We make hobby electronics and want a foldable GPS camera quadcopter for walkers and travellers. They film from the air, carry the craft in a small bag and have no tools with them. It flies outdoors in dry weather, from 0 to 40 °C, and lands on paths and short grass.

The camera picture must stay level and steady while the craft banks and turns. The owner swaps the battery in the field and charges it outside the craft from a 5 V, 2 A micro USB lead. Our range runs on 7.6 V nominal.

The craft must take our existing 30 g laser head on its back, fed with 5 V, 0.3 A through a four-way 2 mm header. The head's foot is 22.5 mm square outside and 20.1 mm inside, with the rear left inside corner filled by 3 mm. It has two peg holes (for 1.5 mm pegs) and two holes for 1.7 mm screws, placed crosswise 13.1 mm to each side of its middle and 3.3 mm fore and aft.

We build by hand at benches, with no shimming or matching of parts. Every new tool must pay for itself within a year.

| Need | Target or limit |
|---|---|
| Yearly volume | 60,000 |
| Folded size | at most 200 x 120 x 90 mm |
| Flying mass with laser head | at most 650 g |
| Flight, slow forward, without head | 0.42 h at a mean of 60 W |
| Full thrust | at least 1.5 times flying weight, with head |
| Camera aim | 15° above level to straight down |
| Picture held | level in banks to 30°; heading smoothed 15° each way |
| Hand force to fold or open, at a rotor | at most 5 N |
| Works cost without remote | at most US$85 |

# The design

**What the air asks for**

At the 650 g limit the craft weighs 6.4 N, so each rotor carries 1.6 N in hover and must reach 2.4 N at full thrust. The flight needs 60 W x 0.42 h = 25.2 Wh. Two 3.8 V, 3,400 mAh pouch cells in series hold 25.8 Wh. That leaves almost nothing over, so the rotors have to be efficient and the craft should come out well under its mass limit. I aim for 550 g without the head.

Large, slow propellers save the most power. A disc 201 mm across has an area of 0.0317 m². At 1.35 N a rotor the ideal power is 5.7 W, or 23 W for four. If the motor and blade together turn 38% of their power into lift, hover takes 60 W in the motors. A 150 mm propeller would need 80 W at the same efficiency and would miss the flight time, so I keep 201 mm.

The motor is a bought 1806 outrunner of 1,700 rpm/V. It gives 5.6 mN·m an ampere, so its 7 A peak gives 0.04 N·m. I expect 2.7 N of thrust from that, at 7,300 rpm. Steady torque is 0.025 N·m. Direct drive leaves no gears to wear.

**Four arms in a 200 x 120 mm footprint**

The arms are 114 mm long in front and 110 mm at the rear. Open, the shafts on one side stand 224 mm apart, which leaves 23 mm between the discs. Folded, two arms end to end on one level would take 114 + 110 + 24 = 248 mm. Side by side they would add a 24 mm motor pod on each flank and bring the width to about 153 mm. Both are too big.

So I use two levels. The front arms swing back through 120° on upright pins, high on the body. The rear arms swing forward underneath through 180°, on level pins set askew, and lie upside down. This costs a 24 mm difference in height between front and rear rotors.

A rigid propeller on a folded front motor would stick out far behind the tail or beside the body. Each blade therefore turns on its own rivet, 7.5 mm from the shaft, and spinning throws it open. A blade of about 2.5 g pulls with roughly 67 N at 7,300 rpm, far more than its drag. The rivets make the propeller a unit that is changed whole, with two screws.

**One hinge for two swings**

The cost and tooling limits decide the arms and hinges. Carbon tubes with milled joints would be lighter, but every joint would need machining and gluing. I mould the arms in PA6-GF30 and give all four hinges the same pin, spring, insert and pair of face cams. The fixed cam has notches only at the ends of the swing. Its long crest serves the 180° swing and its short one the 120°.

The spring presses with 50 N, and the ramps rise 1.5 mm in 26°: 50 x 1.5 / 0.454 = 165 N·mm before friction. I expect about 0.1 N·m pressing an arm home and 0.3 N·m to release it. At either stop 8° of ramp remain, so the cam takes up play and nobody has to shim anything.

Thrust bypasses the cams' ramps. A front arm bears on the fixed cam's rim and on the pin, 12 mm apart: 2.7 x 114 / 12 = 26 N on each. At a rear arm, lift pushes the arm against its stop with 2.7 x 95 = 257 N·mm, about 43 N at the lugs. The rear hinges sit on separate PA6-GF30 carriers, because their slanted bores would need awkward slides in the frame's mould. Two-millimetre ribs under the deck carry their load across the body.

**Standing clear of the camera**

The tail stands on two feet of the belly. In front, fixed legs under the motors would strike the rear hinges when folded, so the legs fold along the arms. A sprung plunger holds each leg open and shut, and the open leg leans 10° past upright, so weight pushes it onto its heel.

**Keeping the picture still**

Two axes would leave heading to the airframe, which turns too coarsely for smooth video. I use three small direct-drive motors in the order yaw, roll, pitch, each rated 4 mN·m with an 8 mN·m peak. About 30 g turns on the roll axis at a radius near 15 mm. Reaching 100°/s in 0.05 s takes about 0.24 mN·m, and yaw, with more mass farther out, stays under 1 mN·m. Pitch turns little more than the camera. The 6.8 g pitch motor hangs 15 mm to one side and would load the roll motor with 1 mN·m all the time, so a sintered steel ring balances it. Four hollow silicone dampers separate the assembly from rotor vibration.

**Body, pack and current**

The PC-ABS frame is one moulding with 1.5 mm walls: a battery tunnel behind, a nose bay in front. The motor and flight boards hang under its deck, behind an ABS belly cover. The satellite antenna lies under the plastic top shell with a clear view of the sky. The video module makes 2 W and has a sawn aluminium heat sink above the belly's vents.

The pack slides out of the tail. Its latch is a tongue of the frame, so the pack stays closed all round and its shells can be welded. Charger and USB inlet sit inside the pack. Four motors at 7 A draw 28 A, so the pack has a 30 A fuse, a bought blade connector and 14 AWG leads. The leads run in pairs, because separated ones would disturb the compass.

Three phase wires and two lamp wires run inside each arm. Opening a front arm draws 20 mm of wire from a loop in the body. Apart from the yaw motor's, the gimbal's wires pass through its hollow shafts.

At 60,000 a year, moulds suit all the structural plastic. Pins are cold headed, springs coiled with ground ends, and boards reflowed. Mouldings get draft, even walls and gates where the mark rubs on nothing.

**Bench order**

The carriers go on the frame, then the finished arms with their cams and pins. Battery contacts and boards follow, then the gimbal, which is built up round its yoke and screwed under its damped plate. The top shell hooks on and takes four screws from below. The belly is plugged in while held 40 mm off, and closed last with four screws. Propellers and pack finish the craft. For service, the belly comes off first and bares the motor and flight boards.

**Check against the brief**

- Folded size: met against 200 x 120 x 90 mm, about 175 x 105 x 77 mm over blades, latch and socket cover, and about 185 x 105 x 80 mm with the larger pack that the flight needs.
- Mass: to be weighed. I estimate 550 g, or 580 g with the head. Larger cells add 38 g, and I allow 17 g for the larger body, longer legs and folding feet: 605 g, or 635 g with the head, only 2% under the limit.
- Flight: missed with a tenth kept for landing; the 60 W is to be tested. 25.8 Wh / 60 W = 0.43 h, but only to an empty pack. The pack needs two 4,400 mAh cells, each about 10 mm longer and 1.4 mm thicker. At 605 g the craft should then take 60 x (605 / 550)^1.5 = 69 W, also to be tested, and fly for 0.9 x 33.4 / 69 = 0.44 h. But 69 W exceeds your mean of 60 W: the craft must become lighter or more efficient, or you must allow it. As drawn, hovering with video should take 67 W and empty the pack in about 0.38 h.
- Thrust: 4 x 2.7 N against 5.7 N is 1.9 times, and 1.7 times at 635 g. To be tested.
- Camera aim: missed when the craft tilts and met only while it is level, with 20° up and 90° down under control and stops 3° beyond. When the craft tips nose down by more than 5°, part of the 15° above level is lost; when it tips nose up, the camera can't look straight down. The pitch stops and control range must widen by the craft's tilt in flight, which is to be measured; whether the nose and front rotors then stay out of the picture is to be checked.
- Picture: the travel is met, 35° in roll against 30°, and 20° in yaw against 15°, which becomes 17° in a 30° bank. Steadiness is to be tested.
- Hand force: about 0.3 N·m / 0.114 m = 2.6 N in front and 3.2 N at the rear. To be tested.
- Laser head: its 30 g count in the mass and thrust above. Fixing and supply are met: pegs and screws sit 13.1 mm aside and 3.3 mm fore and aft, a 19.9 mm collar enters the 20.1 mm foot, and the 5 V, 2 A converter reserves 0.3 A.
- Supply and charging: met, with 2 x 3.8 V = 7.6 V, and 1.1 A x 7.6 V = 8.4 W of the lead's 10 W for the cells. The rest heats the closed pack, which is to be tested at 40 °C.
- Volume and assembly: moulds and shared hinge parts suit 60,000 a year, and nothing is shimmed. Each tool's payback within a year is still to be worked out.
- Works cost: not shown. Parts, labour and tools must be costed against US$85 before release.
- No tools in the field: met for folding, opening and swapping the battery. Changing a propeller or fitting the laser head takes a screwdriver. Please say whether propellers must be changed in the field; that would need a hub without screws.
- Landing on paths and short grass: to be tested on paths and missed on grass, as the level camera hangs only about 9 mm above the ground, lower than mown grass. For grass of 40 mm, front legs and tail feet must be 40 - 9 = 31 mm longer. The folded height leaves only 90 - 80 = 10 mm, so the tail feet must also fold, across the belly and behind the tips of the rear blades.
- Dry weather, 0 to 40 °C: to be tested. Motors, hinges and vents are unsealed, so rain is excluded.

Some weak spots stay open. The motors rely on propeller wash, and 7 A held for long without it would overheat them. The motor board must therefore cut all four motors when a propeller has been blocked for half a second, which the phase voltage shows; this isn't in the model yet. Hinge play lets a front rotor move about 2 mm in all, until lift takes it to one side. An inward push of about 3.6 N at the foot folds a front leg, and about 2 N will fold one that is 31 mm longer, so its spring and cam must be made stronger, to suit the sideways load of a landing. With the camera pointing straight down, the lens clears the ground by less than 4 mm, so the controller must level the camera before landing. An even latch tongue of 1.2 mm would bend to about 1.7% strain at each battery change, and PC-ABS bears only about 1.5% when bent often. The tongue therefore thins to 0.6 mm toward its tip, which lets it bend about 1.6 times as far for the same strain: 1.7% / 1.6 = 1.1%. That leaves out the sharp corners at its root, which raise the strain and must be rounded. A crack could still drop the pack in flight, so it needs a life test. It is also softer, so its hold on the pack is to be tested too.

The model that follows still lacks the larger cells and body, the longer legs, the folding feet, the wider camera stops, the stronger leg springs and the rounded latch corners. Its release must wait for these, which your brief needs, and for the tests of the motor cut-off and the latch, which keep people safe.

design.py (build123d, millimetres) builds the pieces and their assembly, and ends with product, the parts list, where each made piece names the folder of its shop programs. Its other words: bodies: what moves as one, the first standing still; joins: how the copies of a body hold; joints: a tree, each at 0 in the pose drawn; after: joints that move first; holds_by: the pair that keeps a setting, or hand, or load; lifted: off the floor for this move; stops: copies that meet at the end of a range; followers: pushed along until they touch; springs: their two ends; cables: drawn only; order: each copy with the way it comes from, and how far; show: about six seconds of the product at work; comes_out: pulls right out; limbs: a latch, tab or flap that bends as part of its piece; yearly: how many are made in a year; spec: the ratings, loads, sizes and flows of such a product; drives: what moves each axis; tools: tool points with their payload; balances: it walks, flies, swims or balances. Part 1 of 3:

FILE: design.py
"""Folding GPS camera quadcopter, folded as it lies in its case. X points to the nose, Y to the left."""

import functools
import math

from build123d import *


# Body. Outlines are left halves from nose to tail: x, y, corner radius.
WALL = 1.5
BELLY_Z, DECK_Z, SHELF_Z, RIM_Z = 12, 33, 40.5, 57  # heights
RIM = [(87.8, 0, 90), (84.5, 26, 11), (30, 42, 22), (-7, 23.5, 30), (-50, 23.8, 500), (-86.3, 22.3, 8), (-87.3, 0, 220)]
PANEL = [(74.4, 0, 110), (72.5, 20.8, 6), (30.5, 31.8, 10), (-4, 17, 24), (-50, 17.5, 230), (-82.3, 14.5, 6.5), (-82.9, 0, 150)]
CROWN_REACH, CROWN_HEIGHTS, CROWN_R = (92, 46), (62.5, 66, 74, 61.5), 260  # arch of the back, tail to nose, and its radius across
BORDER = [(0, 0), (0.04, 0.55), (0.45, 0.88), (1, 1.08)]  # the sloping border: share of the way from rim to panel, and of the height
SEAM_W, SEAM_DEPTH = 0.8, 0.45
TROUGH = [(32, 0, 0), (32, 22.9, 8), (*RIM[3][:2], 400), *RIM[4:]]  # battery tunnel
NOSE = [*RIM[:2], (*RIM[2][:2], 5), (26, 26, 8), (26, 0, 0)]
TROUGH_LEAN, INSIDE_R, NOTCH_LEAN = 0.8, 0.7, 3.5  # inside corners are rounded with half a wall; the sides of notches lean, in degrees
NOSE_SIDE = [(0, RIM_Z), (0.5, 47), (3.5, SHELF_Z)]  # inset and height
BELLY_SIDE = [(0, DECK_Z), (0.6, 20), (2.2, BELLY_Z), (6.2, BELLY_Z)]
HIP = [(-62, 19, 1), (-84, 32.4, 3), (-84.6, 4, 1), (-62, 4, 1)]  # a fairing round each rear hinge's neck and wires
HIP_SIDE, HIP_SLOPE, HIP_PLAY, HIP_PORT = [(0, DECK_Z), (0.6, 21), (1.6, 14), (4.6, 14)], 1.5, 0.1, (5, 15.8)  # its roof's slope; the wires' port: width and sill
ARM_POCKET = [(24.5, 22.1, 0), (44, 22.1, 4), (48.5, 29.2, 0), (48.9, 31.85, 0), (57.75, 45.7, 0), (24.5, 45.7, 0)]  # its front wall is a shoulder for the open arm
HOOKS, HOOK_W, HOOK_T, HOOK_Z, HOOK_BARB = ((-64, 19.9), (-20, 20.3)), 7, 1.2, 49, 0.95
HOOK_WINDOW = (HOOK_Z - 2.7, HOOK_Z + 0.2)
SHELL_SCREWS, SHELL_WELL_Z = [(38, 11.5), (55.5, 25)], 55
BELLY_SCREWS, BELLY_WELL_Z = [(-61, 11), (24.5, 15.5)], 20
CARRIER_SCREWS = [(-80, 8.2), (-69, 11), (-70.5, 3.2)]
BULKHEAD, BULKHEAD_T = ((-70.3, -19, 19), (-66.5, -19, 19), (-80, 8, 12), (-80, -12, -8)), 2  # ribs that carry the rear arms' lift across the deck: x, y from, y to
WIRE_GAP = (23.5, 29.6)  # a front arm's wires enter the frame here
DECK_WINDOW = (21.5, 29.5, 9.8)  # wires pass here: x from, x to, half width
TAIL_FOOT, PAD_D, PAD_H = (-74, 10.5), 6, 1.5
VENT_X, VENT_PITCH, VENTS, VENT_W, VENT_L = -45, 4, 7, 2, 18
GILL_X, GILLS, GILL_Z = -8, 6, (20, 29)  # side vents
INLET_Y, INLET_W, INLET_Z = (-10, -5, 0, 5, 10), 2.5, 27

# Thread-forming screws: pilot, clearance, boss and head recess.
PILOT = {1.4: 1.1, 1.7: 1.35, 2: 1.6}
CLEAR = {1.4: 1.6, 1.6: 1.8, 1.7: 1.9, 2: 2.2}
BOSS = {1.4: 3.2, 1.7: 3.8, 2: 4.4}
RECESS = {1.4: 3, 1.6: 3.5, 1.7: 3.6, 2: 4.3}

# Socket for the laser head.
SOCKET = [(48, 0, 10.5), (31, 14.8, 22), (4, 13.4, 4), (4, 0, 0)]
SOCKET_X, SOCKET_Z, SOCKET_TOP, SOCKET_SLOPE = 24.8, 66.9, 71, 2.8
SOCKET_HOLLOW = [(42, 0, 2), (35, 7.5, 0.6), (35, -7.5, 0.6)]
CAP, CAP_H, CAP_WALL, COLLAR_H = 22.5, 6, 1.2, 3
EAR_L, EAR_Y, EAR_PITCH, EAR_HOLE_Y, PEG_D = 11.5, 15.3, 6.6, 13.1, 1.5
EAR_H, EAR_SLOPE, EAR_RIM = 4.2, 12, 0.25  # the cover's ears: height, slope of the flanks, the rim of the pad under them
SOCKET_BOARD, SOCKET_SCREW_X = (17, 14, 1), 6.3
COLLAR_KEY = 3  # one corner is cut off the collar, so that the head goes on one way only
EAR_TIP, CAP_FLANGE, SOCKET_GROOVE = 10, (1.4, 1.2), (8.6, 9.2, 1.3, 0.6)  # the flange's width and height; the groove's rear x, half width, width and depth

# Arm hinges, measured along the pin from the face of the seat
BARREL_D, BARREL_FROM, BARREL_TO, BARREL_WALL = 14.5, 2.4, 17.2, 1.9
TURRET_D, TURRET_FROM = 10.2, 16.2  # a front barrel narrows under the top shell
LUG_H, LUG_R, LEAD_IN = 2.2, 4.8, 0.3
CAM_D, CAM_PLAY, CAM_HEX, CAM_FLAT, CAM_FACE, CAM_BACK, CAM_LIFT = 9, 0.1, 6.8, 3.1, 5.7, 7.9, 1.3
SLIDER_D, TRACK_R, TRACK_PLAY = 8.7, 3.2, 0.15  # the outer and the inner track meet at TRACK_R
LOBE_H, LOBE_TIP, RAMP, RAMP_LEFT = 1.5, 30, 26, 8  # at either stop a lobe still has RAMP_LEFT degrees of its ramp ahead, and presses the arm home
KEY_W, KEY_R, KEY_PLAY, GATE_ROOM = (2.6, 1.8), 5.4, 0.2, 0.6  # unlike keys: the cam goes in one way only; room is left for the mark of each cam's gate
PIN_D, PIN_BORE, PIN_SUNK, PIN_THREAD, PIN_HEAD_D, PIN_HEAD_H, PIN_HEX, PIN_SOCKET = 3.9, 4, 2.2, 3.9, 8.2, 1.8, 2.5, 1.3
INSERT_D, INSERT_L, INSERT_HOLE, PIN_RELIEF = 4, 4, 4.8, (2.3, 0.9)  # an M3 heat-set insert's hole, which its 4.6 mm knurl is melted into
SPRING_D, SPRING_WIRE, SPRING_COILS, SPRING_FREE = 7.8, 1.1, 2.5, 10
SPRING_L = BARREL_TO - BARREL_WALL - CAM_BACK
RETAINER_SCREW, RETAINER_Z, RETAINER_T = (7, 12.2), 59.4, 2

# Arms, measured from the hinge along the arm, z from its parting line.
FRONT_HINGE, FRONT_Z, FRONT_L, FRONT_FOLD, FRONT_SWING = (40, 31), 50.5, 114, 177.5, 120
REAR_HINGE, REAR_L, REAR_FOLD, REAR_SKEW, REAR_SWING = (-70, 33), 110, -1.5, 60, 180
REAR_SEAT, REAR_BARREL_TO, EAR_T, NECK_D, NECK_L = -6, 19.2, 1.6, 9.2, 9
CARRIER_RIB, CARRIER_RIB_Z = (-75.4, 3.2, 24.5), (-5, 6)  # its x, its thickness and the y where it ends in the seat; below and above the plate
FRONT_W, REAR_W = (14.2, 13), (13, 12.4)  # at the hinge and at the motor
ARM_TOP, ARM_UNDER, ARM_WALL, ARM_LEAN, FLUTE = 4.6, -3.5, 1.4, 0.3, 0.5
POD_D, POD_TOP, POD_SEAT = 24, 5, 1.8
CHANNEL_FROM, REAR_COVER_FROM, WIRE_NOTCH = 7.6, 11.6, (8.4, 14.4)
COVER_UNDER, COVER_T, COVER_SCREWS = -6.1, 1.3, (25, -28, 8.8)  # from the hinge, from the motor, and to each side of the motor
COVER_SEAT = ARM_UNDER - 1
LAMP_X, LENS, LAMP_BOARD, LAMP_Z, LAMP_SCREW, LAMP_MID = -52, (12, 4.4), (22, 7, 0.8), -1.8, 10.5, 2.5
LEG_PIVOT, LEG_L, LEG_W, LEG_T, LEG_SWING, LEG_LUG = (1, -9), 40.1, 6.4, 5.2, 100, 2.4
LEG_PLAY, LEG_PIN_L, LEG_HEEL = 0.15, 11.2, 6.4
LEG_NOSE, LEG_NOSE_R, LEG_NOSE_ANGLE = 4.1, 1, 50  # the cam on a leg's root: pivot to the centre of its tip, the tip's radius, the angle between its flanks
PLUNGER, PLUNGER_WALL, PLUNGER_PLAY, PLUNGER_LIFT, GUIDE_TOP = (8.6, 6.4, 4.5), 1.1, 0.2, 1.5, -1.2
LEG_SPRING_D, LEG_SPRING_WIRE, LEG_SPRING_COILS, LEG_SPRING_FREE = 6.2, 0.9, 3.4, 9.9
PLUNGER_Z = LEG_PIVOT[1] + LEG_NOSE * math.cos(math.radians(LEG_SWING / 2)) + LEG_NOSE_R
LEG_SPRING_L = POD_TOP - POD_SEAT - PLUNGER_Z - PLUNGER_WALL
LOOM_Y, LOOM_Z, CLIP_X, CLIP_MOUTH, CLIP_T = 3.35, 0.6, (31, 36), 2.4, 0.8  # the wires' place in an arm, and the clip that holds them
DIPOLE_D, DIPOLE_L, DIPOLE_AT = 2, 26, (29, 2.6)

# Motors 1806 and propellers.
MOTOR_D, MOTOR_H, MOTOR_BASE, MOTOR_PCD, SHAFT_D = 23, 13, 2.5, 12, 2
STATOR_D, STATOR_H, STATOR_Z, SLOTS, POLES, BELL_TOP = 18, 6, 3.8, 12, 14, 2.6
BEARING_D, BEARING_W, BEARING_Z = 5, 2.5, (0.8, 7.6)
HUB_D, HUB_BAR, HUB_H, HUB_BASE, HUB_SLOT, HUB_SCREW, HUB_SUNK, PIVOT = 18, (8.5, 23.5), 8.4, 2.5, 3, 6.1, 1.6, 7.5  # the hub's screws end inside the bell's top, clear of the windings
HUB_DISC, HUB_POST, HUB_TURN = 1.8, 2, (-4, 2, -4.5, 4.5)  # half width of the post between the blades; each hub's angle as folded
DOWEL_D, DOWEL_PRESS, DOWEL_RUN, DOWEL_HEAD, DOWEL_L, KNURL_L = 2, 1.98, 2.2, (2.6, 0.4), 7.6, 2.2
RIVET_D, RIVET_HEAD, RIVET_SUNK = 1.6, (2.6, 0.6), 0.8  # a blade pin's lower end, and the head that is spun on it under the hub
ROOT_W, ROOT_T, ROOT_L, BLADE_L = 7.4, 2.8, 4.5, 93
FAIRING = (4, 9.5, 12, 1.65)  # the swelling where a blade leaves its root: from, thickest at, to, radius
BLADE = [(3, -3.5, 3.3, 0, 2.5, 0), (7, -4.9, 3.7, 5, 2.3, 0), (11, -6.1, 6.4, 12, 2, 0.2), (17, -7.2, 10.7, 17, 1.8, 0.5), (25, -7.8, 13.3, 18.5, 1.7, 0.8),
         (34, -8, 13.2, 17.5, 1.6, 0.9), (47, -7.9, 11.3, 15, 1.5, 0.8), (63, -7.2, 8.1, 12, 1.3, 0.6), (79, -5.9, 5.3, 10, 1.2, 0.4), (88, -4.7, 3.6, 9, 1.1, 0.3)]
BLADE_EDGE, BLADE_SWING = 0.7, (103.7, 113)  # swing from straight out to the hub's post, forward and back
BLADE_FOLD = [(-7.5, -3), (4, 7), (-10, -6), (6, 10)]  # the pair of each rotor, left pivot first
REAR_Z = POD_TOP + MOTOR_H + HUB_H  # folded, the craft lies on its rear hubs and tail feet

# Gimbal
YAW_X, PLATE_Z, ROLL_X, EYE_X, EYE_Z = 63, 47, 40.5, 68, 20
GIMBAL_D, GIMBAL_H, GIMBAL_PCD, GIMBAL_END, GIMBAL_BORE = 15, 8, 9.5, 2.8, 3.4
LINK_D, LINK_T, LINK_FLOOR, YOKE_H, YAW_SKIRT = 16, 3, 1.6, 9, 33
CABLE_HOLE, CABLE_SLOT_Z = 4.2, 30.4
YAW_STOP, ROLL_STOP, PITCH_STOPS = 23, 37, (-23, 93)  # the controller stays within 20, 35, and -20 to 90
STOP_R, ROLL_LUG_R, STOP_SPAN, YAW_LUGS_Z, ROLL_LUGS_X, PITCH_PEG = (8.1, 10.1), 11, 14, (43.2, 46), (44, 47), (7, 2, 2.4)  # where the lugs overlap; a peg's radius from the axis, diameter and length
WEIGHT_D, WEIGHT_T, IDLER_D = 15, 6.5, 5.6  # a steel ring balances the pitch motor about the roll axis
PLATE, DAMPER_AT, GIMBAL_OPENING = (26, 35), (8.5, 13.5), 23
DAMPER_D, DAMPER_NECK, DAMPER_LIP, DAMPER_LIP_H, DAMPER_BORE = 7, 4, 5.4, 1.2, 2.8
DAMPER_WALL = 0.6  # a hollow ball of 30 Shore A
CAMERA, CAMERA_W, CAMERA_WALL, SNOUT_D, SNOUT_X, LENS_D, CAMERA_SCREW = (-11, 10, 10.5), 22, 1.4, 14, 15, 11.4, (5.5, 7.2)
SENSOR_X, SENSOR_BOARD, IDLER_Y, IDLER_BOSS = -5, 16, -14.4, -16.4

# Battery
PACK_X, PACK_W, PACK_H, PACK_Z, PACK_WALL, PACK_STEP, PACK_PLAY = (-86.3, 14), 38, 23.5, 34.7, 1.1, 0.6, 0.4
PACK_SEAM = PACK_Z + PACK_H / 2
TUNNEL_TOP = PACK_Z + PACK_H + 0.3
ROOF_RAIL_X, ROOF_RAIL_Y, ROOF_RAIL_T = (-75, -50, -25, -2), 14.5, 1
CELL, CELL_X, CELL_Y = (77, 33.5, 9.6), -32, -1  # 2 mm stay free over the cells, a tenth of their thickness, for them to swell
PACK_NOSE, PACK_KEY, RAIL_X, RAIL_W = (6, 2), (17.3, 36.5), (-82, 7), 1.3  # the lead-in's length and width; y and z of the rebate that a rail runs in, on the left only
GRIP_X, GRIP_RIB, FINGER_NOTCH = -82.8, (1.4, 1.2), (-73.3, 37)  # a rib on each side of the pack, and the notches that bare it: their front x and their sill
LATCH_ROOT, LATCH_W, LATCH_T, LATCH_GAP, LATCH_END, LATCH_PRESS = -73.2, 8, 1.2, 1, -87.8, 8  # a tongue of the deck, which a fingertip presses down by so many degrees
LATCH_CATCH, LATCH_BARB, LATCH_PLAY, LATCH_SILL, SCOOP = -83.6, 1.3, 0.3, 31, (12, 42)  # its barb stands behind the back of a scoop in the pack's tail: the scoop's width and roof
PACK_BOARD, PACK_BOARD_X, BUTTON_Y, LIGHTS_Y = (35, 17.5, 1), -80, -11, (7.5, 10, 12.5, 15)
CHARGER_BOARD, CHARGER_Y, LINK_GAP, LINK_Z, LINK_PINS, LINK_PITCH = (15, 17.5, 1), -10, 4, -6.3, 10, 1.27  # it is stacked behind the battery board on a pin header
LINK_CONTACT, LINK_TAIL, LINK_HOLE = 0.4, 1.8, 0.65  # the header's square contacts, their tails and plated holes
BOARD_SLOT_Y, CHARGER_SLOT_Y, USB_MOUTH = 15.2, -5, (3.4, 8.4)
PLUG, CONTACT_SCREW, CONTACT_Z = (6, 16, 7), (17.3, 12), 39
STOP_RIB_T = 1.2  # two ribs tie the connector's posts to the tunnel's front wall and stop the pack's nose
BLADES_Y, CONTACT_BLADE = (-5.4, -1.8, 1.8, 5.4), (4.5, 0.8, 4)

# Boards: length, width, thickness; middle; holes
BOARD_Z = 27
MOTOR_BOARD, MOTOR_BOARD_X, MOTOR_BOARD_HOLE = (45, 38, 1.2), -35, (19.8, 16.2)
FLIGHT_BOARD, FLIGHT_BOARD_X, FLIGHT_BOARD_HOLE = (33, 38, 1.2), 5, (13.5, 16.2)
BAROMETER, BAROMETER_FOAM = (11, 7), (8, 8, 5)  # its place on the flight board, and the pad over it
GIMBAL_BOARD, GIMBAL_BOARD_Z, GIMBAL_BOARD_HOLE = (28, 35, 1), 53, 14
PHASE_X, PHASE_Y, LAMP_PAD, SUPPLY_PAD, SIGNAL_PLUG_X = (7.2, 11.3, 15.4), 16.9, (20.6, 10.6), (19.8, 2.8), 11  # where wires meet the motor board
PLUG_Z, FRONT_PLUGS, VIDEO_PLUG_X, VIDEO_PLUG_Y = 1.5, (9, 0, -9), -5, 6.5  # 1 mm plugs under the flight board: socket, satellite and gimbal leads; video lead
SOCKET_PAD_X, LAMP_PAD_X = 3, -9.2  # wire pads of the small boards
PACK_PADS, CELL_TABS = ((14.3, 1), (14.3, -3.2)), ((0.5, 5.8), (-1, 0), (0.7, -5))  # y, and z from the seam: plus and minus; plus, middle and minus
HARNESS_Y, YAW_PLUG_Y = 5.2, 8  # the gimbal's plugs: pitch and roll wires lie to each side of the gyroscope's; yaw has its own
VIDEO_SOCKETS, CARD_X, CARD_MOUTH_Y, CARD_HOLDER = (3, 20, 1.6, 9), -35, -20, (12.5, 12, 1.7)
GPS_BOARD, GPS_X, GPS_Z, GPS_HOLE, PATCH, PATCH_X = (46, 26, 1), -22, 60, (20.3, 10.3), (18, 4), 7
VIDEO, VIDEO_X, VIDEO_Z, VIDEO_HOLE, SHIELD = (34, 30, 1), -33, 21.5, (14.5, 12.5), (24, 19, 2)
SINK_BASE, SINK_H, FINS, FIN_T = 1.5, 5.3, 7, 1
FLOW_BOARD, FLOW_X, FLOW_Z, FLOW_HOLE, FLOW_LENS = (13, 20, 1), 2, 17.5, 7.5, 7

SIDES = (1, -1)
CUT = Mode.SUBTRACT


# Sketches and features that the pieces share.

def polar(r, angle):
    return r * math.cos(math.radians(angle)), r * math.sin(math.radians(angle))


def both(spots):
    """The spots on the left, and their twins on the right."""
    return [(x, s * y) for x, y in spots for s in SIDES]


def four(middle, half):
    return both([(middle + s * half[0], half[1]) for s in SIDES])


def whole(half):
    """A closed outline from its left half."""
    points = [*half, *((x, -y, r) for x, y, r in half[-2:0:-1])]
    return [p for p in points if p[1] or p[2]]


def flipped(points, side):
    return points if side > 0 else [(x, -y, r) for x, y, r in points[::-1]]


def box(x0, x1, y0, y1, r=0):
    (x0, x1), (y0, y1) = sorted((x0, x1)), sorted((y0, y1))
    return [(x1, y0, r), (x1, y1, r), (x0, y1, r), (x0, y0, r)]


def rect(length, width, r=0, x=0, y=0):
    return box(x - length / 2, x + length / 2, y - width / 2, y + width / 2, r)


def corners(points):
    """Each corner of an anticlockwise outline: its place, the ways in and out, its turn and its radius."""
    flat = [Vector(x, y) for x, y, _ in points]
    for k, here in enumerate(flat):
        into, out = (here - flat[k - 1]).normalized(), (flat[(k + 1) % len(flat)] - here).normalized()
        yield here, into, out, math.atan2(into.cross(out).Z, into.dot(out)), points[k][2]


def inset(points, d):
    moved = []
    for here, into, out, turn, r in corners(points):
        p = here + Vector(0, 0, 1).cross(into + out).normalized() * (d / math.cos(turn / 2))
        moved.append((p.X, p.Y, r and max(r - math.copysign(1, turn) * d, 0.3)))
    return moved


def outline(points, z=0, on=Plane.XY):
    """The sketch of an outline with round corners."""
    ends, edges = [], []
    for here, into, out, turn, r in corners(points):
        reach = r * math.tan(abs(turn) / 2)
        ends.append((here - into * reach, here + out * reach, into))
    for k, (start, end, into) in enumerate(ends):
        if (start - ends[k - 1][1]).length > 1e-6:
            edges.append(Edge.make_line(ends[k - 1][1], start))
        if (end - start).length > 1e-6:
            edges.append(Edge.make_tangent_arc(start, into, end))
    return on.offset(z).location * Face(Wire(edges))


def sector(r0, r1, middle, span, z, on=Plane.XY):
    inner, outer = ([polar(r, middle + k * span / 2) for k in (-1, 0, 1)] for r in (r0, r1))
    edges = [Edge.make_line(inner[0], outer[0]), Edge.make_three_point_arc(*outer), Edge.make_line(outer[2], inner[2]), Edge.make_three_point_arc(*inner[::-1])]
    return on.offset(z).location * Face(Wire(edges))


def wedge(r0, r1, middle, span):
    """An outline between two radial lines."""
    return [(*polar(r, middle + s * span / 2), 0) for r, s in ((r0, -1), (r1, -1), (r1, 1), (r0, 1))]


def hexagon(across):
    return [(*polar(across / math.sqrt(3), 60 * k), 0) for k in range(6)]


def pad(points, z0, z1, draft=1, on=Plane.XY, mode=Mode.ADD):
    """An outline raised from z0 to z1, narrowing by its draft."""
    if draft:
        loft([outline(points, z0, on), outline(inset(points, abs(z1 - z0) * math.tan(math.radians(draft))), z1, on)], ruled=True, mode=mode)
    else:
        extrude(outline(points, z0, on), amount=z1 - z0, dir=on.z_dir, mode=mode)


def bowl(points, z0, z1, draft, r=INSIDE_R):
    """A pocket from z0 to its floor at z1, which meets the walls in a round."""
    with BuildPart() as pocket:
        pad(points, z0, z1, draft)
        fillet(pocket.faces().sort_by(Axis.Z)[-1 if z1 > z0 else 0].edges(), r)
    add(pocket.part, mode=CUT)


def rib(points, z0, z1, draft, r=INSIDE_R):
    """A rib from its root at z0 to z1, which meets the wall in a round."""
    with BuildPart() as rooted:
        pad(inset(points, -r - 0.1), z0, z0 - math.copysign(0.5, z1 - z0), 0)
        pad(points, z0, z1, draft)
        fillet(rooted.faces().filter_by(lambda face: face.inner_wires())[0].inner_wires()[0].edges(), r)
    add(rooted.part)


def posts(spots, z0, z1, d, draft=0.75, on=Plane.XY, mode=Mode.ADD):
    """Round posts rooted at z0, d across at their free end z1."""
    root, h = d / 2 + abs(z1 - z0) * math.tan(math.radians(draft)), abs(z1 - z0)
    with Locations(*(on.location * Pos(x, y, (z0 + z1) / 2) for x, y in spots)):
        Cone(*((root, d / 2) if z1 > z0 else (d / 2, root)), h, mode=mode) if draft else Cylinder(d / 2, h, mode=mode)


def holes(spots, z0, z1, d, draft=0, on=Plane.XY):
    posts(spots, z0, z1, d, draft, on, CUT)


def turned(profile, on=Plane.XY, mode=Mode.ADD):
    """A profile of radius, height and corner radius, revolved about the normal of its plane."""
    side = Plane(on.origin, x_dir=on.x_dir, z_dir=-on.y_dir)
    revolve(outline([(*p, 0)[:3] for p in profile], on=side), Axis(on.origin, on.z_dir), mode=mode)


def mirrored(piece):
    with BuildPart() as twin:
        add(piece)
        mirror(about=Plane.XZ, mode=Mode.REPLACE)
    return twin.part


def ring(points, height):
    """An outline as curved spans in space, lifted to height(x, y)."""
    lift = lambda p: Vector(p.X, p.Y, height(p.X, p.Y) if callable(height) else height)
    bends = [(here - into * r * math.tan(abs(turn) / 2), here, here + out * r * math.tan(abs(turn) / 2)) for here, into, out, turn, r in corners(points)]
    spans = []
    for k, bend in enumerate(bends):
        a, b = bends[k - 1][2], bend[0]
        spans += [[lift(a), lift((a + b) / 2) * 2 - (lift(a) + lift(b)) / 2, lift(b)], [lift(p) for p in bend]]
    return spans


def skin(*bands):
    """A smooth solid that flows from the first ring of each band to its last, drawn toward those between."""
    faces = [Face.make_bezier_surface(list(spans)) for band in bands for spans in zip(*band)]
    lids = [Face(Wire([Edge.make_bezier(*span) for span in rim])) for rim in (bands[0][0], bands[-1][-1])]
    return Solid(Shell(faces + lids))


HERE = [(0, 0)]
ALONG_X = Plane.YZ  # sketches in y and z
ALONG_Y = Plane.XZ  # sketches in x and z; its normal is -y


# The outer forms of the body.

def crown(x, y):
    t = (x / CROWN_REACH[0] + 1) / 2
    return sum(math.comb(3, k) * t ** k * (1 - t) ** (3 - k) * z for k, z in enumerate(CROWN_HEIGHTS)) - y * y / (2 * CROWN_R)


def under_crown(depth):
    (long, wide), drop = CROWN_REACH, CROWN_REACH[1] ** 2 / (2 * CROWN_R)
    net = [[(long * (2 * k / 3 - 1), wide * s, z - depth + (-drop if s else drop)) for s in (-1, 0, 1)] for k, z in enumerate(CROWN_HEIGHTS)]
    return Solid.extrude(Face.make_bezier_surface(net), (0, 0, -30))


@functools.cache
def hood(wall=0):
    """The top shell's outer body, or the room inside a wall."""
    rings = []
    for (share, rise), (sideways, down) in zip(BORDER, ((1, 0.5), (1, 0.4), (0.55, 0.9), (0.3, 0.95))):
        points = inset([tuple(a + (b - a) * share for a, b in zip(p, q)) for p, q in zip(whole(RIM), whole(PANEL))], wall * sideways)
        rings.append(ring(points, lambda x, y: RIM_Z + rise * (crown(x, y) - RIM_Z) - wall * down))
    return (skin(rings, [rings[-1], ring(points, SOCKET_TOP)]) & under_crown(wall)).solid()


@functools.cache
def trough(wall=0):
    lean = TROUGH_LEAN / (RIM_Z - DECK_Z)
    level = lambda z, more=0: ring(inset(whole(TROUGH), wall + lean * (RIM_Z - z) + more), z)
    top, floor = RIM_Z + wall, DECK_Z + wall
    if wall < WALL:
        return skin([level(top), level(floor)])
    return skin([level(top), level(floor + INSIDE_R)], [level(floor + INSIDE_R), level(floor), level(floor, INSIDE_R)])


@functools.cache
def nose(wall=0):
    level = lambda d, z: ring(inset(whole(NOSE), d), z)
    top, middle, (d, floor) = ((d + wall * k, z + wall * up) for (d, z), k, up in zip(NOSE_SIDE, (0.97, 1, 0.8), (0.5, 0.3, 1)))
    if wall < WALL:
        return skin([level(*top), level(*middle), level(d, floor)])
    foot = level(d - INSIDE_R / 2, floor + INSIDE_R)
    return skin([level(*top), level(*middle), foot], [foot, level(d, floor), level(d + INSIDE_R, floor)])


@functools.cache
def belly(wall=0):
    return skin([ring(inset(whole(TROUGH), TROUGH_LEAN + d + wall * k), z + wall * up) for (d, z), k, up in zip(BELLY_SIDE, (1, 1, 0.85, 0.2), (0.3, 0.3, 1, 1))])


@functools.cache
def hip(side, wall=0):
    return skin([ring(inset(flipped(HIP, side), d + wall * k), z + wall * up) for (d, z), k, up in zip(HIP_SIDE, (1, 1, 0.85, 0.2), (0.3, 0.3, 1, 1))])


# Where things stand.

def front_arm(side):
    return Pos(FRONT_HINGE[0], side * FRONT_HINGE[1], FRONT_Z) * Rot(Z=side * FRONT_FOLD)


def rear_arm(side):
    """Folded, a rear arm lies upside down."""
    return Pos(REAR_HINGE[0], side * REAR_HINGE[1], REAR_Z) * Rot(Z=side * REAR_FOLD) * Rot(X=180)


def rear_seat(side=1):
    """The face of a rear hinge's seat, as the arm sees it."""
    axis = Vector(*polar(1, -side * REAR_SKEW))
    return Plane(axis * REAR_SEAT, x_dir=polar(1, side * (90 - REAR_SKEW)), z_dir=axis)


FRONT_SEAT = Plane.XY.offset(SHELF_Z + WALL - FRONT_Z)
ARMS = [*(front_arm(s) for s in SIDES), *(rear_arm(s) for s in SIDES)]  # front left, front right, rear left, rear right
LENGTHS = [FRONT_L, FRONT_L, REAR_L, REAR_L]
HINGES = [*(front_arm(s) * FRONT_SEAT.location for s in SIDES), *(rear_arm(s) * rear_seat(s).location for s in SIDES)]
SWINGS, FOLD_WAYS = [FRONT_SWING] * 2 + [REAR_SWING] * 2, (-1, 1, 1, -1)
KEY_TURNS = [90 * s for s in SIDES * 2]
CAM_TURNS = [key + way * swing / 2 + 180 * (swing == FRONT_SWING) for key, way, swing in zip(KEY_TURNS, FOLD_WAYS, SWINGS)]  # a rear arm runs over the fixed cam's long crest, a front arm over its short one
MOTORS = [arm * Pos(length, 0, POD_TOP) for arm, length in zip(ARMS, LENGTHS)]
ROTORS = [Pos(motor.position) * Rot(Y=180 * (k > 1)) * Rot(Z=HUB_TURN[k]) for k, motor in enumerate(MOTORS)]
PIVOTS = [rotor * Pos(0, s * PIVOT, MOTOR_H) for rotor in ROTORS for s in SIDES]
BLADES = [pivot * Pos(0, 0, HUB_BASE + HUB_SLOT / 2) * Rot(Z=BLADE_FOLD[k // 2][k % 2]) for k, pivot in enumerate(PIVOTS)]
CLOCKWISE, ANTICLOCKWISE = (0, 1, 6, 7), (2, 3, 4, 5)
LAMPS = [arm * Pos(length + LAMP_X, 0, 0) for arm, length in zip(ARMS, LENGTHS)]
LEGS = [front_arm(s) * Pos(FRONT_L + LEG_PIVOT[0], 0, LEG_PIVOT[1]) for s in SIDES]
PLUNGERS = [front_arm(s) * Pos(FRONT_L + LEG_PIVOT[0], 0, PLUNGER_Z) for s in SIDES]
MOTOR_HOLES = [polar(MOTOR_PCD / 2, 45 + 90 * k) for k in range(4)]
HUB_HOLES = [(s * HUB_SCREW, 0) for s in SIDES]
GIMBAL_HOLES = [polar(GIMBAL_PCD / 2, 120 * k) for k in range(3)]
YAW = Plane((YAW_X, 0, PLATE_Z), x_dir=(1, 0, 0), z_dir=(0, 0, -1))  # each gimbal motor's foot
ROLL = Plane((ROLL_X, 0, EYE_Z), x_dir=(0, 0, -1), z_dir=(1, 0, 0))
PITCH = Plane((EYE_X, CAMERA_W / 2 + GIMBAL_H, EYE_Z), x_dir=(1, 0, 0), z_dir=(0, -1, 0))
DAMPERS = four(YAW_X, DAMPER_AT)
RETAINER_POSTS = four(FRONT_HINGE[0], (RETAINER_SCREW[0], FRONT_HINGE[1] - RETAINER_SCREW[1]))
BOARD_POSTS = four(MOTOR_BOARD_X, MOTOR_BOARD_HOLE) + four(FLIGHT_BOARD_X, FLIGHT_BOARD_HOLE)
EAR_SCREWS = [(SOCKET_X - s * EAR_PITCH / 2, s * EAR_HOLE_Y) for s in SIDES]
EAR_PEGS = [(x, -y) for x, y in EAR_SCREWS]
SOCKET_SCREWS = [(SOCKET_X + s * SOCKET_SCREW_X, 0) for s in SIDES]
CAMERA_SCREWS = both([CAMERA_SCREW])
PACK_BOARD_AT = Plane((PACK_BOARD_X, 0, PACK_SEAM), x_dir=(0, -1, 0), z_dir=(-1, 0, 0))
CHARGER_AT = Plane((PACK_BOARD_X + LINK_GAP, CHARGER_Y, PACK_SEAM), x_dir=(0, -1, 0), z_dir=(1, 0, 0))


def cover_screws(length):
    first, second, aside = COVER_SCREWS
    return [(first, 0), (length + second, 0), *both([(length, aside)])]


# Hinge features.

def front_seat(side):
    return Plane(front_arm(side) * FRONT_SEAT.location)


def seat_lug(on, lug_at, swing):
    """The shoulder that stops an arm at both ends of its swing."""
    extrude(sector(LUG_R, BARREL_D / 2 - 0.1, lug_at, 180 - swing / 2, 0, on), amount=LUG_H, dir=on.z_dir)


def cam_foot(play=0):
    """A hexagon with one corner cut off, so that it fits one way only."""
    (tip, _, _), (x, y, _), *others = hexagon(CAM_HEX + play)
    flat = CAM_FLAT + play / 2
    half = y * (tip - flat) / (tip - x)
    return [(flat, -half, 0), (flat, half, 0), (x, y, 0), *others]


def seat_socket(k):
    """The socket for the fixed cam's foot, and the insert's hole in its floor."""
    on = Plane(HINGES[k] * Rot(Z=CAM_TURNS[k]))
    pad(cam_foot(0.06), 0, -PIN_SUNK, 0, on)
    posts(HERE, -PIN_SUNK, -PIN_SUNK - INSERT_HOLE, INSERT_D - 0.09, 0.55, on)


def keys(reach, play=0):
    """The sliding cam's two keys, along its X."""
    return [box(0, s * reach, -(wide + play) / 2, (wide + play) / 2) for wide, s in zip(KEY_W, SIDES)]


def hinge_bore(on, lug_at, swing):
    """The arm's stop lug; the bore that runs on the fixed cam, with two keyways for the sliding cam; the spring's room; the bore that runs on the pin."""
    step, bore, keyed = CAM_BACK + CAM_LIFT, CAM_D + CAM_PLAY, Plane(on.location * Rot(Z=KEY_TURNS[0]))
    holes(HERE, -1, BARREL_FROM, BARREL_D + 0.6, on=on)
    extrude(sector(LUG_R, BARREL_D / 2 - 0.2, lug_at, 180 - swing / 2, BARREL_FROM, on), amount=-LUG_H, dir=on.z_dir)
    holes(HERE, BARREL_FROM, step, bore - 2 * (step - BARREL_FROM) * math.tan(math.radians(0.55)), 0.55, on)
    holes(HERE, step, BARREL_TO - BARREL_WALL, SPRING_D + 0.4, 0.55, on)
    for keyway in keys(KEY_R + GATE_ROOM, KEY_PLAY + 0.1):
        pad(keyway, BARREL_FROM, step, 0.55, keyed, CUT)
    holes(HERE, CAM_BACK, BARREL_TO + 1, PIN_BORE, on=on)
    holes(HERE, BARREL_FROM, BARREL_FROM + LEAD_IN + 0.1, bore - 0.35, 45, on)
    holes(HERE, BARREL_TO, BARREL_TO - LEAD_IN - 0.1, PIN_BORE - 0.2, 45, on)


# Body.

def hook(side, inner):
    """A hook's barb, seen from the nose."""
    y = inner + HOOK_T
    points = [(y - 0.3, HOOK_Z - 2.5, 0), (y, HOOK_Z - 2.5, 0), (y + HOOK_BARB, HOOK_Z - 0.5, 0), (y + HOOK_BARB, HOOK_Z, 0), (y - 0.3, HOOK_Z, 0)]
    return points if side > 0 else [(-y, z, r) for y, z, r in points[::-1]]


def socket_ears():
    """The foot of the pads that the cover's ears stand on."""
    more = EAR_RIM + EAR_H * math.tan(math.radians(EAR_SLOPE))
    root, tip, y = EAR_L / 2 + more, EAR_TIP / 2 + more, EAR_Y + more
    left = [(SOCKET_X + root, CAP / 2, 0), (SOCKET_X + tip, y, 3), (SOCKET_X - tip, y, 3), (SOCKET_X - root, CAP / 2, 0)]
    return left + flipped(left, -1)


def tunnel_mouth(mode=CUT):
    """The top of the battery's way in, open to the top shell's rim."""
    pad(box(-92, -78, -PACK_W / 2 - PACK_PLAY, PACK_W / 2 + PACK_PLAY, 1), RIM_Z - 1, TUNNEL_TOP + 0.1, 1, mode=mode)


def roof_rail(x, y):
    """The section of a rail over the battery, with rounded roots."""
    root, half = crown(x, y) - WALL - 0.2, ROOF_RAIL_T / 2
    flank = [(half, TUNNEL_TOP, 0), (half + 0.1, root, INSIDE_R), (half + 1.6, root + 0.7, 0)]
    return [(y + s * u, z, r) for s in SIDES for u, z, r in flank[::s]]


def make_top_shell():
    seat, high = inset(whole(SOCKET), -0.15), SOCKET_TOP
    with BuildPart() as inside:
        pad(inset(seat, -1.3), high, SOCKET_Z - WALL)
        pad(inset(socket_ears(), -1.3), high, SOCKET_Z - WALL)
        posts(four(GPS_X, GPS_HOLE), high, GPS_Z + GPS_BOARD[2], BOSS[1.7])
        posts(both(SHELL_SCREWS), high, RIM_Z - 2, BOSS[2])
        for s in SIDES:
            loft([outline(roof_rail(x, s * ROOF_RAIL_Y), x, ALONG_X) for x in ROOF_RAIL_X])
            pad(box(6, 29, s * 21.4, s * 23), high, RIM_Z, 0.6)  # closes the body behind the folded arm
            for x, y in HOOKS:
                pad(box(x - HOOK_W / 2 - 0.3, x + HOOK_W / 2 + 0.3, s * (y - 0.25), s * 26), high, RIM_Z, 0.6)
    with BuildPart() as room:
        add(hood(WALL))
        add(inside.part, mode=CUT)
    with BuildPart() as seam:
        pad(inset(whole(PANEL), -SEAM_W / 2), RIM_Z, high, 0)
        pad(inset(whole(PANEL), SEAM_W / 2), RIM_Z, high, 0, mode=CUT)
        add(under_crown(SEAM_DEPTH), mode=CUT)
        pad(seat, SOCKET_Z, high, 0)
        pad(inset(socket_ears(), -0.15), SOCKET_Z, high, 0)
    with BuildPart() as fixings:
        posts(both(SHELL_SCREWS), RIM_Z + 0.5, SHELL_WELL_Z, BOSS[2] - 0.2)
        for s in SIDES:
            for x, y in HOOKS:
                pad(box(x - HOOK_W / 2, x + HOOK_W / 2, s * (y - 0.05), s * (y + HOOK_T + 0.15)), RIM_Z, HOOK_Z - 2.5, 0.6)
                pad(hook(s, y), x - HOOK_W / 2 + 0.5, x + HOOK_W / 2 - 0.5, 0, ALONG_X)
    with BuildPart() as openings:
        pad(rect(8, 11, 1, SOCKET_X), RIM_Z, high, 0)
        posts(SOCKET_SCREWS, RIM_Z, high, CLEAR[1.7], 0)
        posts(four(GPS_X, GPS_HOLE), GPS_Z, GPS_Z + 4.5, PILOT[1.7], 0)
        tunnel_mouth(Mode.ADD)
        posts(both(SHELL_SCREWS), SHELL_WELL_Z, SHELL_WELL_Z + 7.5, PILOT[2], 0)
    with BuildPart() as shell:
        add(hood())
        add([room.part, seam.part], mode=CUT)
        add(fixings.part)
        add(openings.part, mode=CUT)
    return shell.part


def wire_notch(side):
    pad(box(*WIRE_GAP, side * 19, side * 26), FRONT_Z - 4.5, RIM_Z + 2, -NOTCH_LEAN)


def frame_notches():
    """What is open to the top in the frame's walls: arm pockets, wire notches, the battery's way in and the notches for the fingers that draw it out."""
    with BuildPart() as notches:
        for s in SIDES:
            pad(flipped(ARM_POCKET, s), SHELF_Z + WALL, RIM_Z + 2, -0.6)
        fillet(notches.edges().group_by(Axis.Z)[0], INSIDE_R)
        for s in SIDES:
            wire_notch(s)
            pad(box(-92, FINGER_NOTCH[0], s * 15, s * 30), FINGER_NOTCH[1], RIM_Z + 2, -NOTCH_LEAN)
        pad(rect(20, PACK_W + 2 * PACK_PLAY, 0, -88), DECK_Z + WALL, RIM_Z + 2, -0.6)
    return notches.part


def hip_roofs():
    """Two wings of the deck, which slope outward."""
    deck, reach = DECK_Z + WALL, 40
    eave = deck - (reach - PACK_W / 2) * math.tan(math.radians(HIP_SLOPE))
    with BuildPart() as roofs:
        for s in SIDES:
            pad(flipped(HIP, s), DECK_Z, deck, 0)
        pad([(reach, DECK_Z, 0), (reach, eave, 0), (PACK_W / 2, deck, 0), (-PACK_W / 2, deck, 0), (-reach, eave, 0), (-reach, DECK_Z, 0)], -90, 0, 0, ALONG_X, Mode.INTERSECT)
    return roofs.part


def latch():
    """The battery's latch: a tongue of the deck, which thins to half toward its tip to spread the strain. The pack's nose rides over its ramp, and its lip hides the gap that it sinks into."""
    deck, half, catch = DECK_Z + WALL, LATCH_W / 2, LATCH_CATCH - LATCH_PLAY
    under, lip = deck - LATCH_T, LATCH_END + 1
    pad(box(LATCH_END, LATCH_ROOT, -half - LATCH_GAP, half + LATCH_GAP), DECK_Z - 1, deck + 1, 0, mode=CUT)
    pad([(LATCH_ROOT, under, 0), (LATCH_ROOT, deck, 0), (catch, deck, 0.3), (catch, deck + LATCH_BARB, 0), (catch - 1.2, deck + LATCH_BARB, 1), (LATCH_END, deck, 0),
         (LATCH_END + 0.05, LATCH_SILL, 0.3), (lip, LATCH_SILL, 0.3), (lip + 0.05, deck - LATCH_T / 2, 0.3)], -half, half, 0, ALONG_Y)


def make_main_frame():
    deck, shelf, board = DECK_Z + WALL, SHELF_Z + WALL, BOARD_Z + MOTOR_BOARD[2]
    (x_hinge, y_hinge), high = FRONT_HINGE, RIM_Z + 2
    with BuildPart() as inside:
        for s in SIDES:
            pad([(max(x, WIRE_GAP[0]), y, r) for x, y, r in inset(flipped(ARM_POCKET, s), -WALL - 0.3)], DECK_Z, high, 0.6)
            for x in (-70, -52, -32, -8, 10):  # guide ribs of the battery tunnel
                pad(box(x - 0.7, x + 0.7, s * (PACK_W / 2 + PACK_PLAY), s * 26, 0.5), DECK_Z, RIM_Z - 3, 0.55)
            pad(box(x_hinge - 7, x_hinge + 7, s * 18.2, s * 22), SHELF_Z, RIM_Z - 8, 0.6)
        for y0, y1 in ((PACK_KEY[0] + 0.3, PACK_KEY[0] + 0.3 + RAIL_W), (-26, -PACK_W / 2 - 0.3)):  # rails guide the pack from the mouth on; the left one bars a pack that is upside down
            pad(box(*RAIL_X, y0, y1, 0.5), DECK_Z, PACK_KEY[1] - 0.3, 0.55)
        posts(both(SHELL_SCREWS), SHELF_Z, SHELL_WELL_Z, RECESS[2] + 2.4)
        posts(both([CONTACT_SCREW]), DECK_Z, CONTACT_Z, BOSS[1.7])
        for _, y in both([CONTACT_SCREW]):
            pad(box(PACK_X[1], TROUGH[0][0], y - STOP_RIB_T / 2, y + STOP_RIB_T / 2, 0.3), DECK_Z, CONTACT_Z, 0.55)
    with BuildPart() as room:
        add([trough(WALL), nose(WALL)])
        pad(box(24, 34, -18.5, 18.5), shelf, high, -0.6)  # the tunnel's front wall ends level with the nose's floor
        add(inside.part, mode=CUT)
    with BuildPart() as under:
        add(hip_roofs())
        posts(both([FRONT_HINGE]), shelf, shelf - PIN_SUNK - WALL, BARREL_D - 0.1)
        posts(RETAINER_POSTS, shelf - 0.3, RETAINER_Z, BOSS[2])
        posts(both([FRONT_HINGE]), SHELF_Z, shelf - PIN_SUNK - INSERT_HOLE - 1.2, 2 * INSERT_D + 0.6)
        for s in SIDES:
            pad(box(x_hinge - 0.8, x_hinge + 0.8, s * 16, s * (y_hinge - 3)), SHELF_Z + 0.3, SHELF_Z - 4.5)
            seat_lug(front_seat(s), -s * FRONT_SWING / 2, FRONT_SWING)
        posts(BOARD_POSTS, DECK_Z, board, BOSS[1.7])
        posts(both(BELLY_SCREWS), DECK_Z, BELLY_WELL_Z, BOSS[2] - 0.3, 0.6)
        posts(both(CARRIER_SCREWS), DECK_Z, REAR_Z + 1, BOSS[2])
        for x, y0, y1 in BULKHEAD:
            rib(box(x - BULKHEAD_T / 2, x + BULKHEAD_T / 2, y0, y1), DECK_Z, REAR_Z + 1.2, 0.6)
    with BuildPart() as openings:
        for k in range(2):
            seat_socket(k)
        posts(BOARD_POSTS, board, DECK_Z + 0.4, PILOT[1.7], 0)
        posts(both(BELLY_SCREWS), BELLY_WELL_Z, BELLY_WELL_Z + 7.5, PILOT[2] - 0.07, 0.55)
        posts(both(CARRIER_SCREWS), REAR_Z, DECK_Z + 0.4, PILOT[2] - 0.07, 0.55)
        posts(both([CONTACT_SCREW]), CONTACT_Z, deck - 0.4, PILOT[1.7], 0)
        posts(RETAINER_POSTS, RETAINER_Z, RETAINER_Z - 7, PILOT[2] - 0.07, 0.55)
        posts(both(SHELL_SCREWS), SHELF_Z - 1, SHELL_WELL_Z - WALL, RECESS[2])
        posts(both(SHELL_SCREWS), SHELF_Z, RIM_Z, CLEAR[2], 0)
        posts([(YAW_X, 0)], SHELF_Z - 1, shelf + 1, GIMBAL_OPENING, 0)
        posts(DAMPERS, SHELF_Z - 1, shelf + 1, DAMPER_NECK, 0)
        for x, _ in HOOKS:
            pad(box(x - HOOK_W / 2, x + HOOK_W / 2, *HOOK_WINDOW), -30, 30, 0, ALONG_Y)
        lattice = [box(x - 3.2, x + 3.2, s * 1.5, s * 12, 1.5) for x in (-44, -35, -26, -2, 7) for s in SIDES]
        windows = [box(*DECK_WINDOW[:2], -DECK_WINDOW[2], DECK_WINDOW[2], 1), *lattice]
        extrude([outline(w, DECK_Z - 1) for w in windows], amount=WALL + 2)
    with BuildPart() as frame:
        add([trough(), nose()])
        add(room.part, mode=CUT)
        for s in SIDES:  # fills the crease between tunnel and nose
            pad(box(26, 29, s * 21.2, s * 22.3), RIM_Z, SHELF_Z, 0.3)
        add(frame_notches(), mode=CUT)
        add(under.part)
        add(openings.part, mode=CUT)
        shoulder = (Vector(ARM_POCKET[1][:2]) + Vector(ARM_POCKET[2][:2])) / 2
        roots = [(TROUGH[0][0], 0, SHELF_Z), *((shoulder.X + WALL, s * shoulder.Y, shelf) for s in SIDES)]  # where the nose's floor meets the tunnel and the arms' shoulders
        fillet([frame.edges().sort_by_distance(root)[0] for root in roots], INSIDE_R)
        latch()
    return frame.part


def belly_notches(mode=CUT, reach=1):
    """What is open to the rim in the belly's walls: a mouth in each hip, which the hinge's seat closes, with a port for the wires under it; the latch's room; and the air inlets."""
    r, lean, (port, sill) = BARREL_D / 2 + HIP_PLAY, math.radians(NOTCH_LEAN), HIP_PORT
    top, side = DECK_Z + 1 - REAR_Z, lambda half, z, round_=0: (half / math.cos(lean) + z * math.tan(lean), z, round_)
    for seat in (Plane(hinge) for hinge in HINGES[2:]):
        on = Plane(seat.origin, x_dir=Vector(0, 0, 1).cross(seat.z_dir), z_dir=seat.z_dir)
        for half, depth, round_, inward in ((r, r, r - 0.1, 6), (port / 2 + 0.5, REAR_Z - sill, 1.5, 11)):
            edge = [side(half, -depth, round_), side(half, top)]
            pad([*edge, *((-u, z, c) for u, z, c in edge[::-1])], -inward, reach, 0, on, mode)
    pad(rect(8, LATCH_W + 2 * LATCH_GAP, 0, LATCH_END + 1), LATCH_SILL, DECK_Z + 1, -NOTCH_LEAN, mode=mode)
    for y in INLET_Y:
        pad(rect(8, INLET_W, 0, 32.5, y), INLET_Z, DECK_Z + 1, -NOTCH_LEAN, mode=mode)


def gills():
    slant = ((0, GILL_Z[0]), (VENT_W, GILL_Z[0]), (VENT_W + 3, GILL_Z[1]), (3, GILL_Z[1]))
    return [[(GILL_X + k * VENT_PITCH + x, z, 0.7) for x, z in slant] for k in range(GILLS)]


def card_slot():
    """For a microSD card, 11 x 1."""
    return rect(12, 1.8, 0.5, CARD_X, VIDEO_Z + 1.8)

def make_belly_cover():
    floor, feet = BELLY_Z + WALL, both([TAIL_FOOT])
    video, flow = four(VIDEO_X, VIDEO_HOLE), both([(FLOW_X, FLOW_HOLE)])
    with BuildPart() as room:
        add([belly(WALL), *(hip(s, WALL) for s in SIDES)])
        posts(both(BELLY_SCREWS), BELLY_Z, BELLY_WELL_Z, RECESS[2] + 2.4, mode=CUT)
        posts(video, BELLY_Z, VIDEO_Z, BOSS[1.7], mode=CUT)
        posts(flow, BELLY_Z, FLOW_Z, BOSS[1.7], mode=CUT)
    with BuildPart() as cover:
        add([belly(), *(hip(s) for s in SIDES)])
        posts(feet, BELLY_Z + 1, PAD_H, PAD_D + 0.6, 6)
        add(room.part, mode=CUT)
        holes(feet, floor + 0.5, PAD_H + WALL, PAD_D + 0.9 - 2 * WALL, 6)
        belly_notches(CUT)
        holes(both(BELLY_SCREWS), BELLY_Z - 1, BELLY_WELL_Z - WALL, RECESS[2], 0.75)
        holes(both(BELLY_SCREWS), BELLY_Z, DECK_Z, CLEAR[2])
        holes(video, VIDEO_Z, floor + 1, PILOT[1.7])
        holes(flow, FLOW_Z, floor - 0.5, PILOT[1.7])
        holes([(FLOW_X, 0)], BELLY_Z - 1, floor + 1, FLOW_LENS + 0.4)
        with BuildSketch(Plane.XY.offset(BELLY_Z - 1)):
            with Locations(*((VENT_X + k * VENT_PITCH, 0) for k in range(VENTS))):
                SlotOverall(VENT_L, VENT_W, rotation=90)
        extrude(amount=WALL + 2, mode=CUT)
        for s in SIDES:
            extrude([outline(gill, 16 * s, ALONG_Y) for gill in gills()], amount=10, dir=ALONG_Y.z_dir * s, mode=CUT)
        pad(card_slot(), 15, 30, 0, ALONG_Y, CUT)
    return cover.part


@functools.cache
def make_hinge_carrier_left():
    seat = Plane(HINGES[2])
    x, thick, end = CARRIER_RIB
    with BuildPart() as socket:
        seat_socket(2)
    with BuildPart() as carrier:
        turned([(0, -NECK_L), (NECK_D / 2 - 0.2, -NECK_L, 1), (NECK_D / 2, -2.5 * EAR_T), (BARREL_D / 2, -EAR_T, 0.5), (BARREL_D / 2, 0), (0, 0)], seat)
        pad([(-66, 0.2, 2), (-66, 14, 2), (-73.4, 17.5, 2.5), (-71.6, 22.6, 0), (-80.6, 23.2, 0), (-82.8, 17, 6), (-82.8, 0.2, 2)], REAR_Z - 1, REAR_Z + 1, 0)
        for z in CARRIER_RIB_Z:  # the rib flares into the neck, and runs on to the seat
            pad([(x + thick / 2, 0.2, 0), (x + thick / 2, end - 1, 0), (x - thick / 2 - 1.6, end + 1.4, 0), (x - thick / 2 - 1.6, end - 5, 4), (x - thick / 2, end - 10, 8), (x - thick / 2, 0.2, 0)], REAR_Z, REAR_Z + z)
        seat_lug(seat, 270, REAR_SWING)
        pad(rect(BARREL_D - 0.2, EAR_T - 0.3, 0.3, 0, EAR_T / 2), 0, BARREL_D / 2 - 0.1, 0.6, Plane(seat.origin, x_dir=seat.z_dir.cross(Vector(0, 0, -1)), z_dir=(0, 0, 1)))  # the seat's square shoulders close the hip
        add(socket.part, mode=CUT)
        holes(CARRIER_SCREWS, REAR_Z - 2, REAR_Z + 2, CLEAR[2])
    return carrier.part


def make_hinge_carrier_right():
    return mirrored(make_hinge_carrier_left())


def collar():
    wide = CAP - 2 * CAP_WALL - 0.2
    first, second, (x, y, _), last = rect(wide, wide, 1, SOCKET_X)
    return [first, second, (x + COLLAR_KEY, y, 0), (x, y - COLLAR_KEY, 0), last]


def make_socket_base():
    foot, inner, board = whole(SOCKET), CAP - 2 * CAP_WALL, SOCKET_Z + SOCKET_BOARD[2]
    rear, half, wide, deep = SOCKET_GROOVE
    with BuildPart() as groove:
        pad(box(rear, SOCKET_X, -half, half, 3), SOCKET_TOP, SOCKET_TOP - deep, 15)
        pad(box(rear + wide, SOCKET_X + 1, wide - half, half - wide, 1.7), SOCKET_TOP, SOCKET_TOP - deep, -15, mode=CUT)
        pad(rect(CAP, CAP, 0, SOCKET_X), SOCKET_TOP, SOCKET_TOP - deep, 0, mode=CUT)
    with BuildPart() as base:
        loft([outline(foot, SOCKET_Z), outline(inset(foot, 0.05), SOCKET_Z + 1.5), outline(inset(foot, SOCKET_SLOPE), SOCKET_TOP)], ruled=True)
        pad(socket_ears(), SOCKET_Z, SOCKET_TOP, 1.5)
        pad(rect(inner + 1, inner + 1, 1.4, SOCKET_X), SOCKET_Z + 1, SOCKET_TOP, 2)
        pad(collar(), SOCKET_TOP, SOCKET_TOP + COLLAR_H - 0.2, 0)
        posts(EAR_PEGS, SOCKET_TOP, SOCKET_TOP + EAR_H - 0.7, PEG_D, 0.6)
        add(groove.part, mode=CUT)
        pad(box(6.8, 14.6, -9.5, 9.5, 1), SOCKET_Z, SOCKET_TOP - 2, 10, mode=CUT)
        pad(SOCKET_HOLLOW, SOCKET_Z, SOCKET_TOP - 1.6, 10, mode=CUT)
        pad(inset(collar(), 1.1), SOCKET_Z, SOCKET_TOP + COLLAR_H - 1.4, mode=CUT)
        posts(SOCKET_SCREWS, SOCKET_TOP + 2, board, BOSS[1.7])
        for s in SIDES:
            pad(box(SOCKET_X + s * SOCKET_SCREW_X, SOCKET_X + s * (inner / 2 - 0.6), -1.2, 1.2), SOCKET_TOP + 2, board + 0.3)
        holes(SOCKET_SCREWS, board, SOCKET_TOP + 1.4, PILOT[1.7])
        pad(rect(3.4, 9.6, 0, SOCKET_X), SOCKET_Z, SOCKET_TOP + COLLAR_H, 0, mode=CUT)  # mouth of a four-way 2 mm header
        holes(EAR_SCREWS, SOCKET_Z, SOCKET_TOP, PILOT[1.7])
    return base.part


def ear_pockets():
    """Under each ear of the cover, round its peg."""
    return [rect(4.4, 2.4, 1.1, x - SOCKET_X - math.copysign(0.9, y), y) for x, y in EAR_PEGS]


def make_socket_cover():
    """A raised cap with two ears. Each is set on a peg of the base and screwed down, as the laser head is in its place."""
    inner, own = CAP - 2 * CAP_WALL, lambda spots: [(x - SOCKET_X, *more) for x, *more in spots]
    with BuildPart() as cover:
        pad(rect(CAP, CAP, 0), 0, CAP_H)
        fillet(cover.edges().group_by(Axis.Z)[-1].filter_by(Axis.X), 1.6)
        pad(rect(CAP - 0.2, CAP + 2 * CAP_FLANGE[0]), 0, CAP_FLANGE[1], 3)
        pad(inset(own(socket_ears()), EAR_RIM), 0, EAR_H, EAR_SLOPE)
        bowl(rect(inner, inner, 1), 0, CAP_H - CAP_WALL - 0.2, 0.6)
        for pocket in ear_pockets():
            pad(pocket, 0, EAR_H - CAP_WALL, mode=CUT)
        holes(own(EAR_PEGS), 0, EAR_H, PEG_D + 0.2)
        holes(own(EAR_SCREWS), 0, EAR_H, CLEAR[1.7])
        pad(rect(0.5, CAP, 0, CAP / 2 - 1.6), CAP_H - 0.25, CAP_H, 0, mode=CUT)
    return cover.part


# Hinges.

def ramps(base, tip, span, middles, play=0):
    """Lobes, span degrees wide at their tips, on the outer track; and their twins on the inner track, half a turn on."""
    tracks = []
    for turn, d, mode in ((0, TRACK_R + play, CUT), (180, TRACK_R - play, Mode.INTERSECT)):
        with BuildPart() as track:
            for middle in middles:
                loft([outline(wedge(1, CAM_D, middle + turn, span + 2 * RAMP), base), outline(wedge(1, CAM_D, middle + turn, span), tip)], ruled=True)
            posts(HERE, 0, CAM_BACK, 2 * d, 0, mode=mode)
        tracks.append(track.part)
    return tracks


def make_fixed_cam():
    """Its rim is the arm's lower bearing. Each track has two notches, one just beyond either end of an arm's swing."""
    near, far = REAR_SWING / 2 + RAMP_LEFT, 180 - FRONT_SWING / 2 - RAMP_LEFT
    notches = ramps(CAM_FACE, CAM_FACE - LOBE_H, LOBE_TIP + far - near, [s * (near + far) / 2 for s in SIDES])
    with BuildPart() as cam:
        posts(HERE, 0, CAM_FACE, CAM_D - 2 * (CAM_FACE - BARREL_FROM) * math.tan(math.radians(0.55)), 0.55)
        for track in notches:
            add(track, mode=CUT)
        pad(cam_foot(), 0, GATE_ROOM - 0.1 - PIN_SUNK, 0)
        holes(HERE, -PIN_SUNK, CAM_FACE, PIN_BORE)
    return cam.part


def make_sliding_cam():
    root = CAM_FACE + LOBE_H * RAMP_LEFT / RAMP
    lobes = ramps(root, root - LOBE_H, LOBE_TIP, [0], TRACK_PLAY)
    with BuildPart() as cam:
        posts(HERE, root, CAM_BACK, 3 * CAM_D, 0)
        add(lobes)
        posts(HERE, 0, CAM_BACK, SLIDER_D, 0, mode=Mode.INTERSECT)
        for key in keys(KEY_R):
            pad(key, root, CAM_BACK, 0)
        holes(HERE, 0, CAM_BACK, PIN_BORE + 0.1)
        holes(HERE, CAM_BACK, CAM_BACK - LEAD_IN - 0.1, PIN_BORE - 0.1, 45)
    return cam.part


def make_hinge_pin():
    tip, top = -PIN_SUNK - PIN_THREAD, BARREL_TO + PIN_HEAD_H
    with BuildPart() as pin:
        turned([(0, tip), (1.2, tip), (1.5, tip + 0.3), (1.5, -PIN_SUNK - PIN_RELIEF[1]), (PIN_RELIEF[0] / 2, -PIN_SUNK - PIN_RELIEF[1]), (PIN_RELIEF[0] / 2, -PIN_SUNK), (PIN_D / 2, -PIN_SUNK), (PIN_D / 2, BARREL_TO),
                (PIN_HEAD_D / 2, BARREL_TO, 0.2), (PIN_HEAD_D / 2, top, 0.4), (0, top)])  # M3 end
        pad(hexagon(PIN_HEX), top - PIN_SOCKET, top, 0, mode=CUT)
    return pin.part


def coil(d, wire, length):
    # The room that the coil takes
    with BuildPart() as spring:
        posts(HERE, 0, length, d, 0)
        holes(HERE, 0, length, d - 2 * wire)
    return spring.part
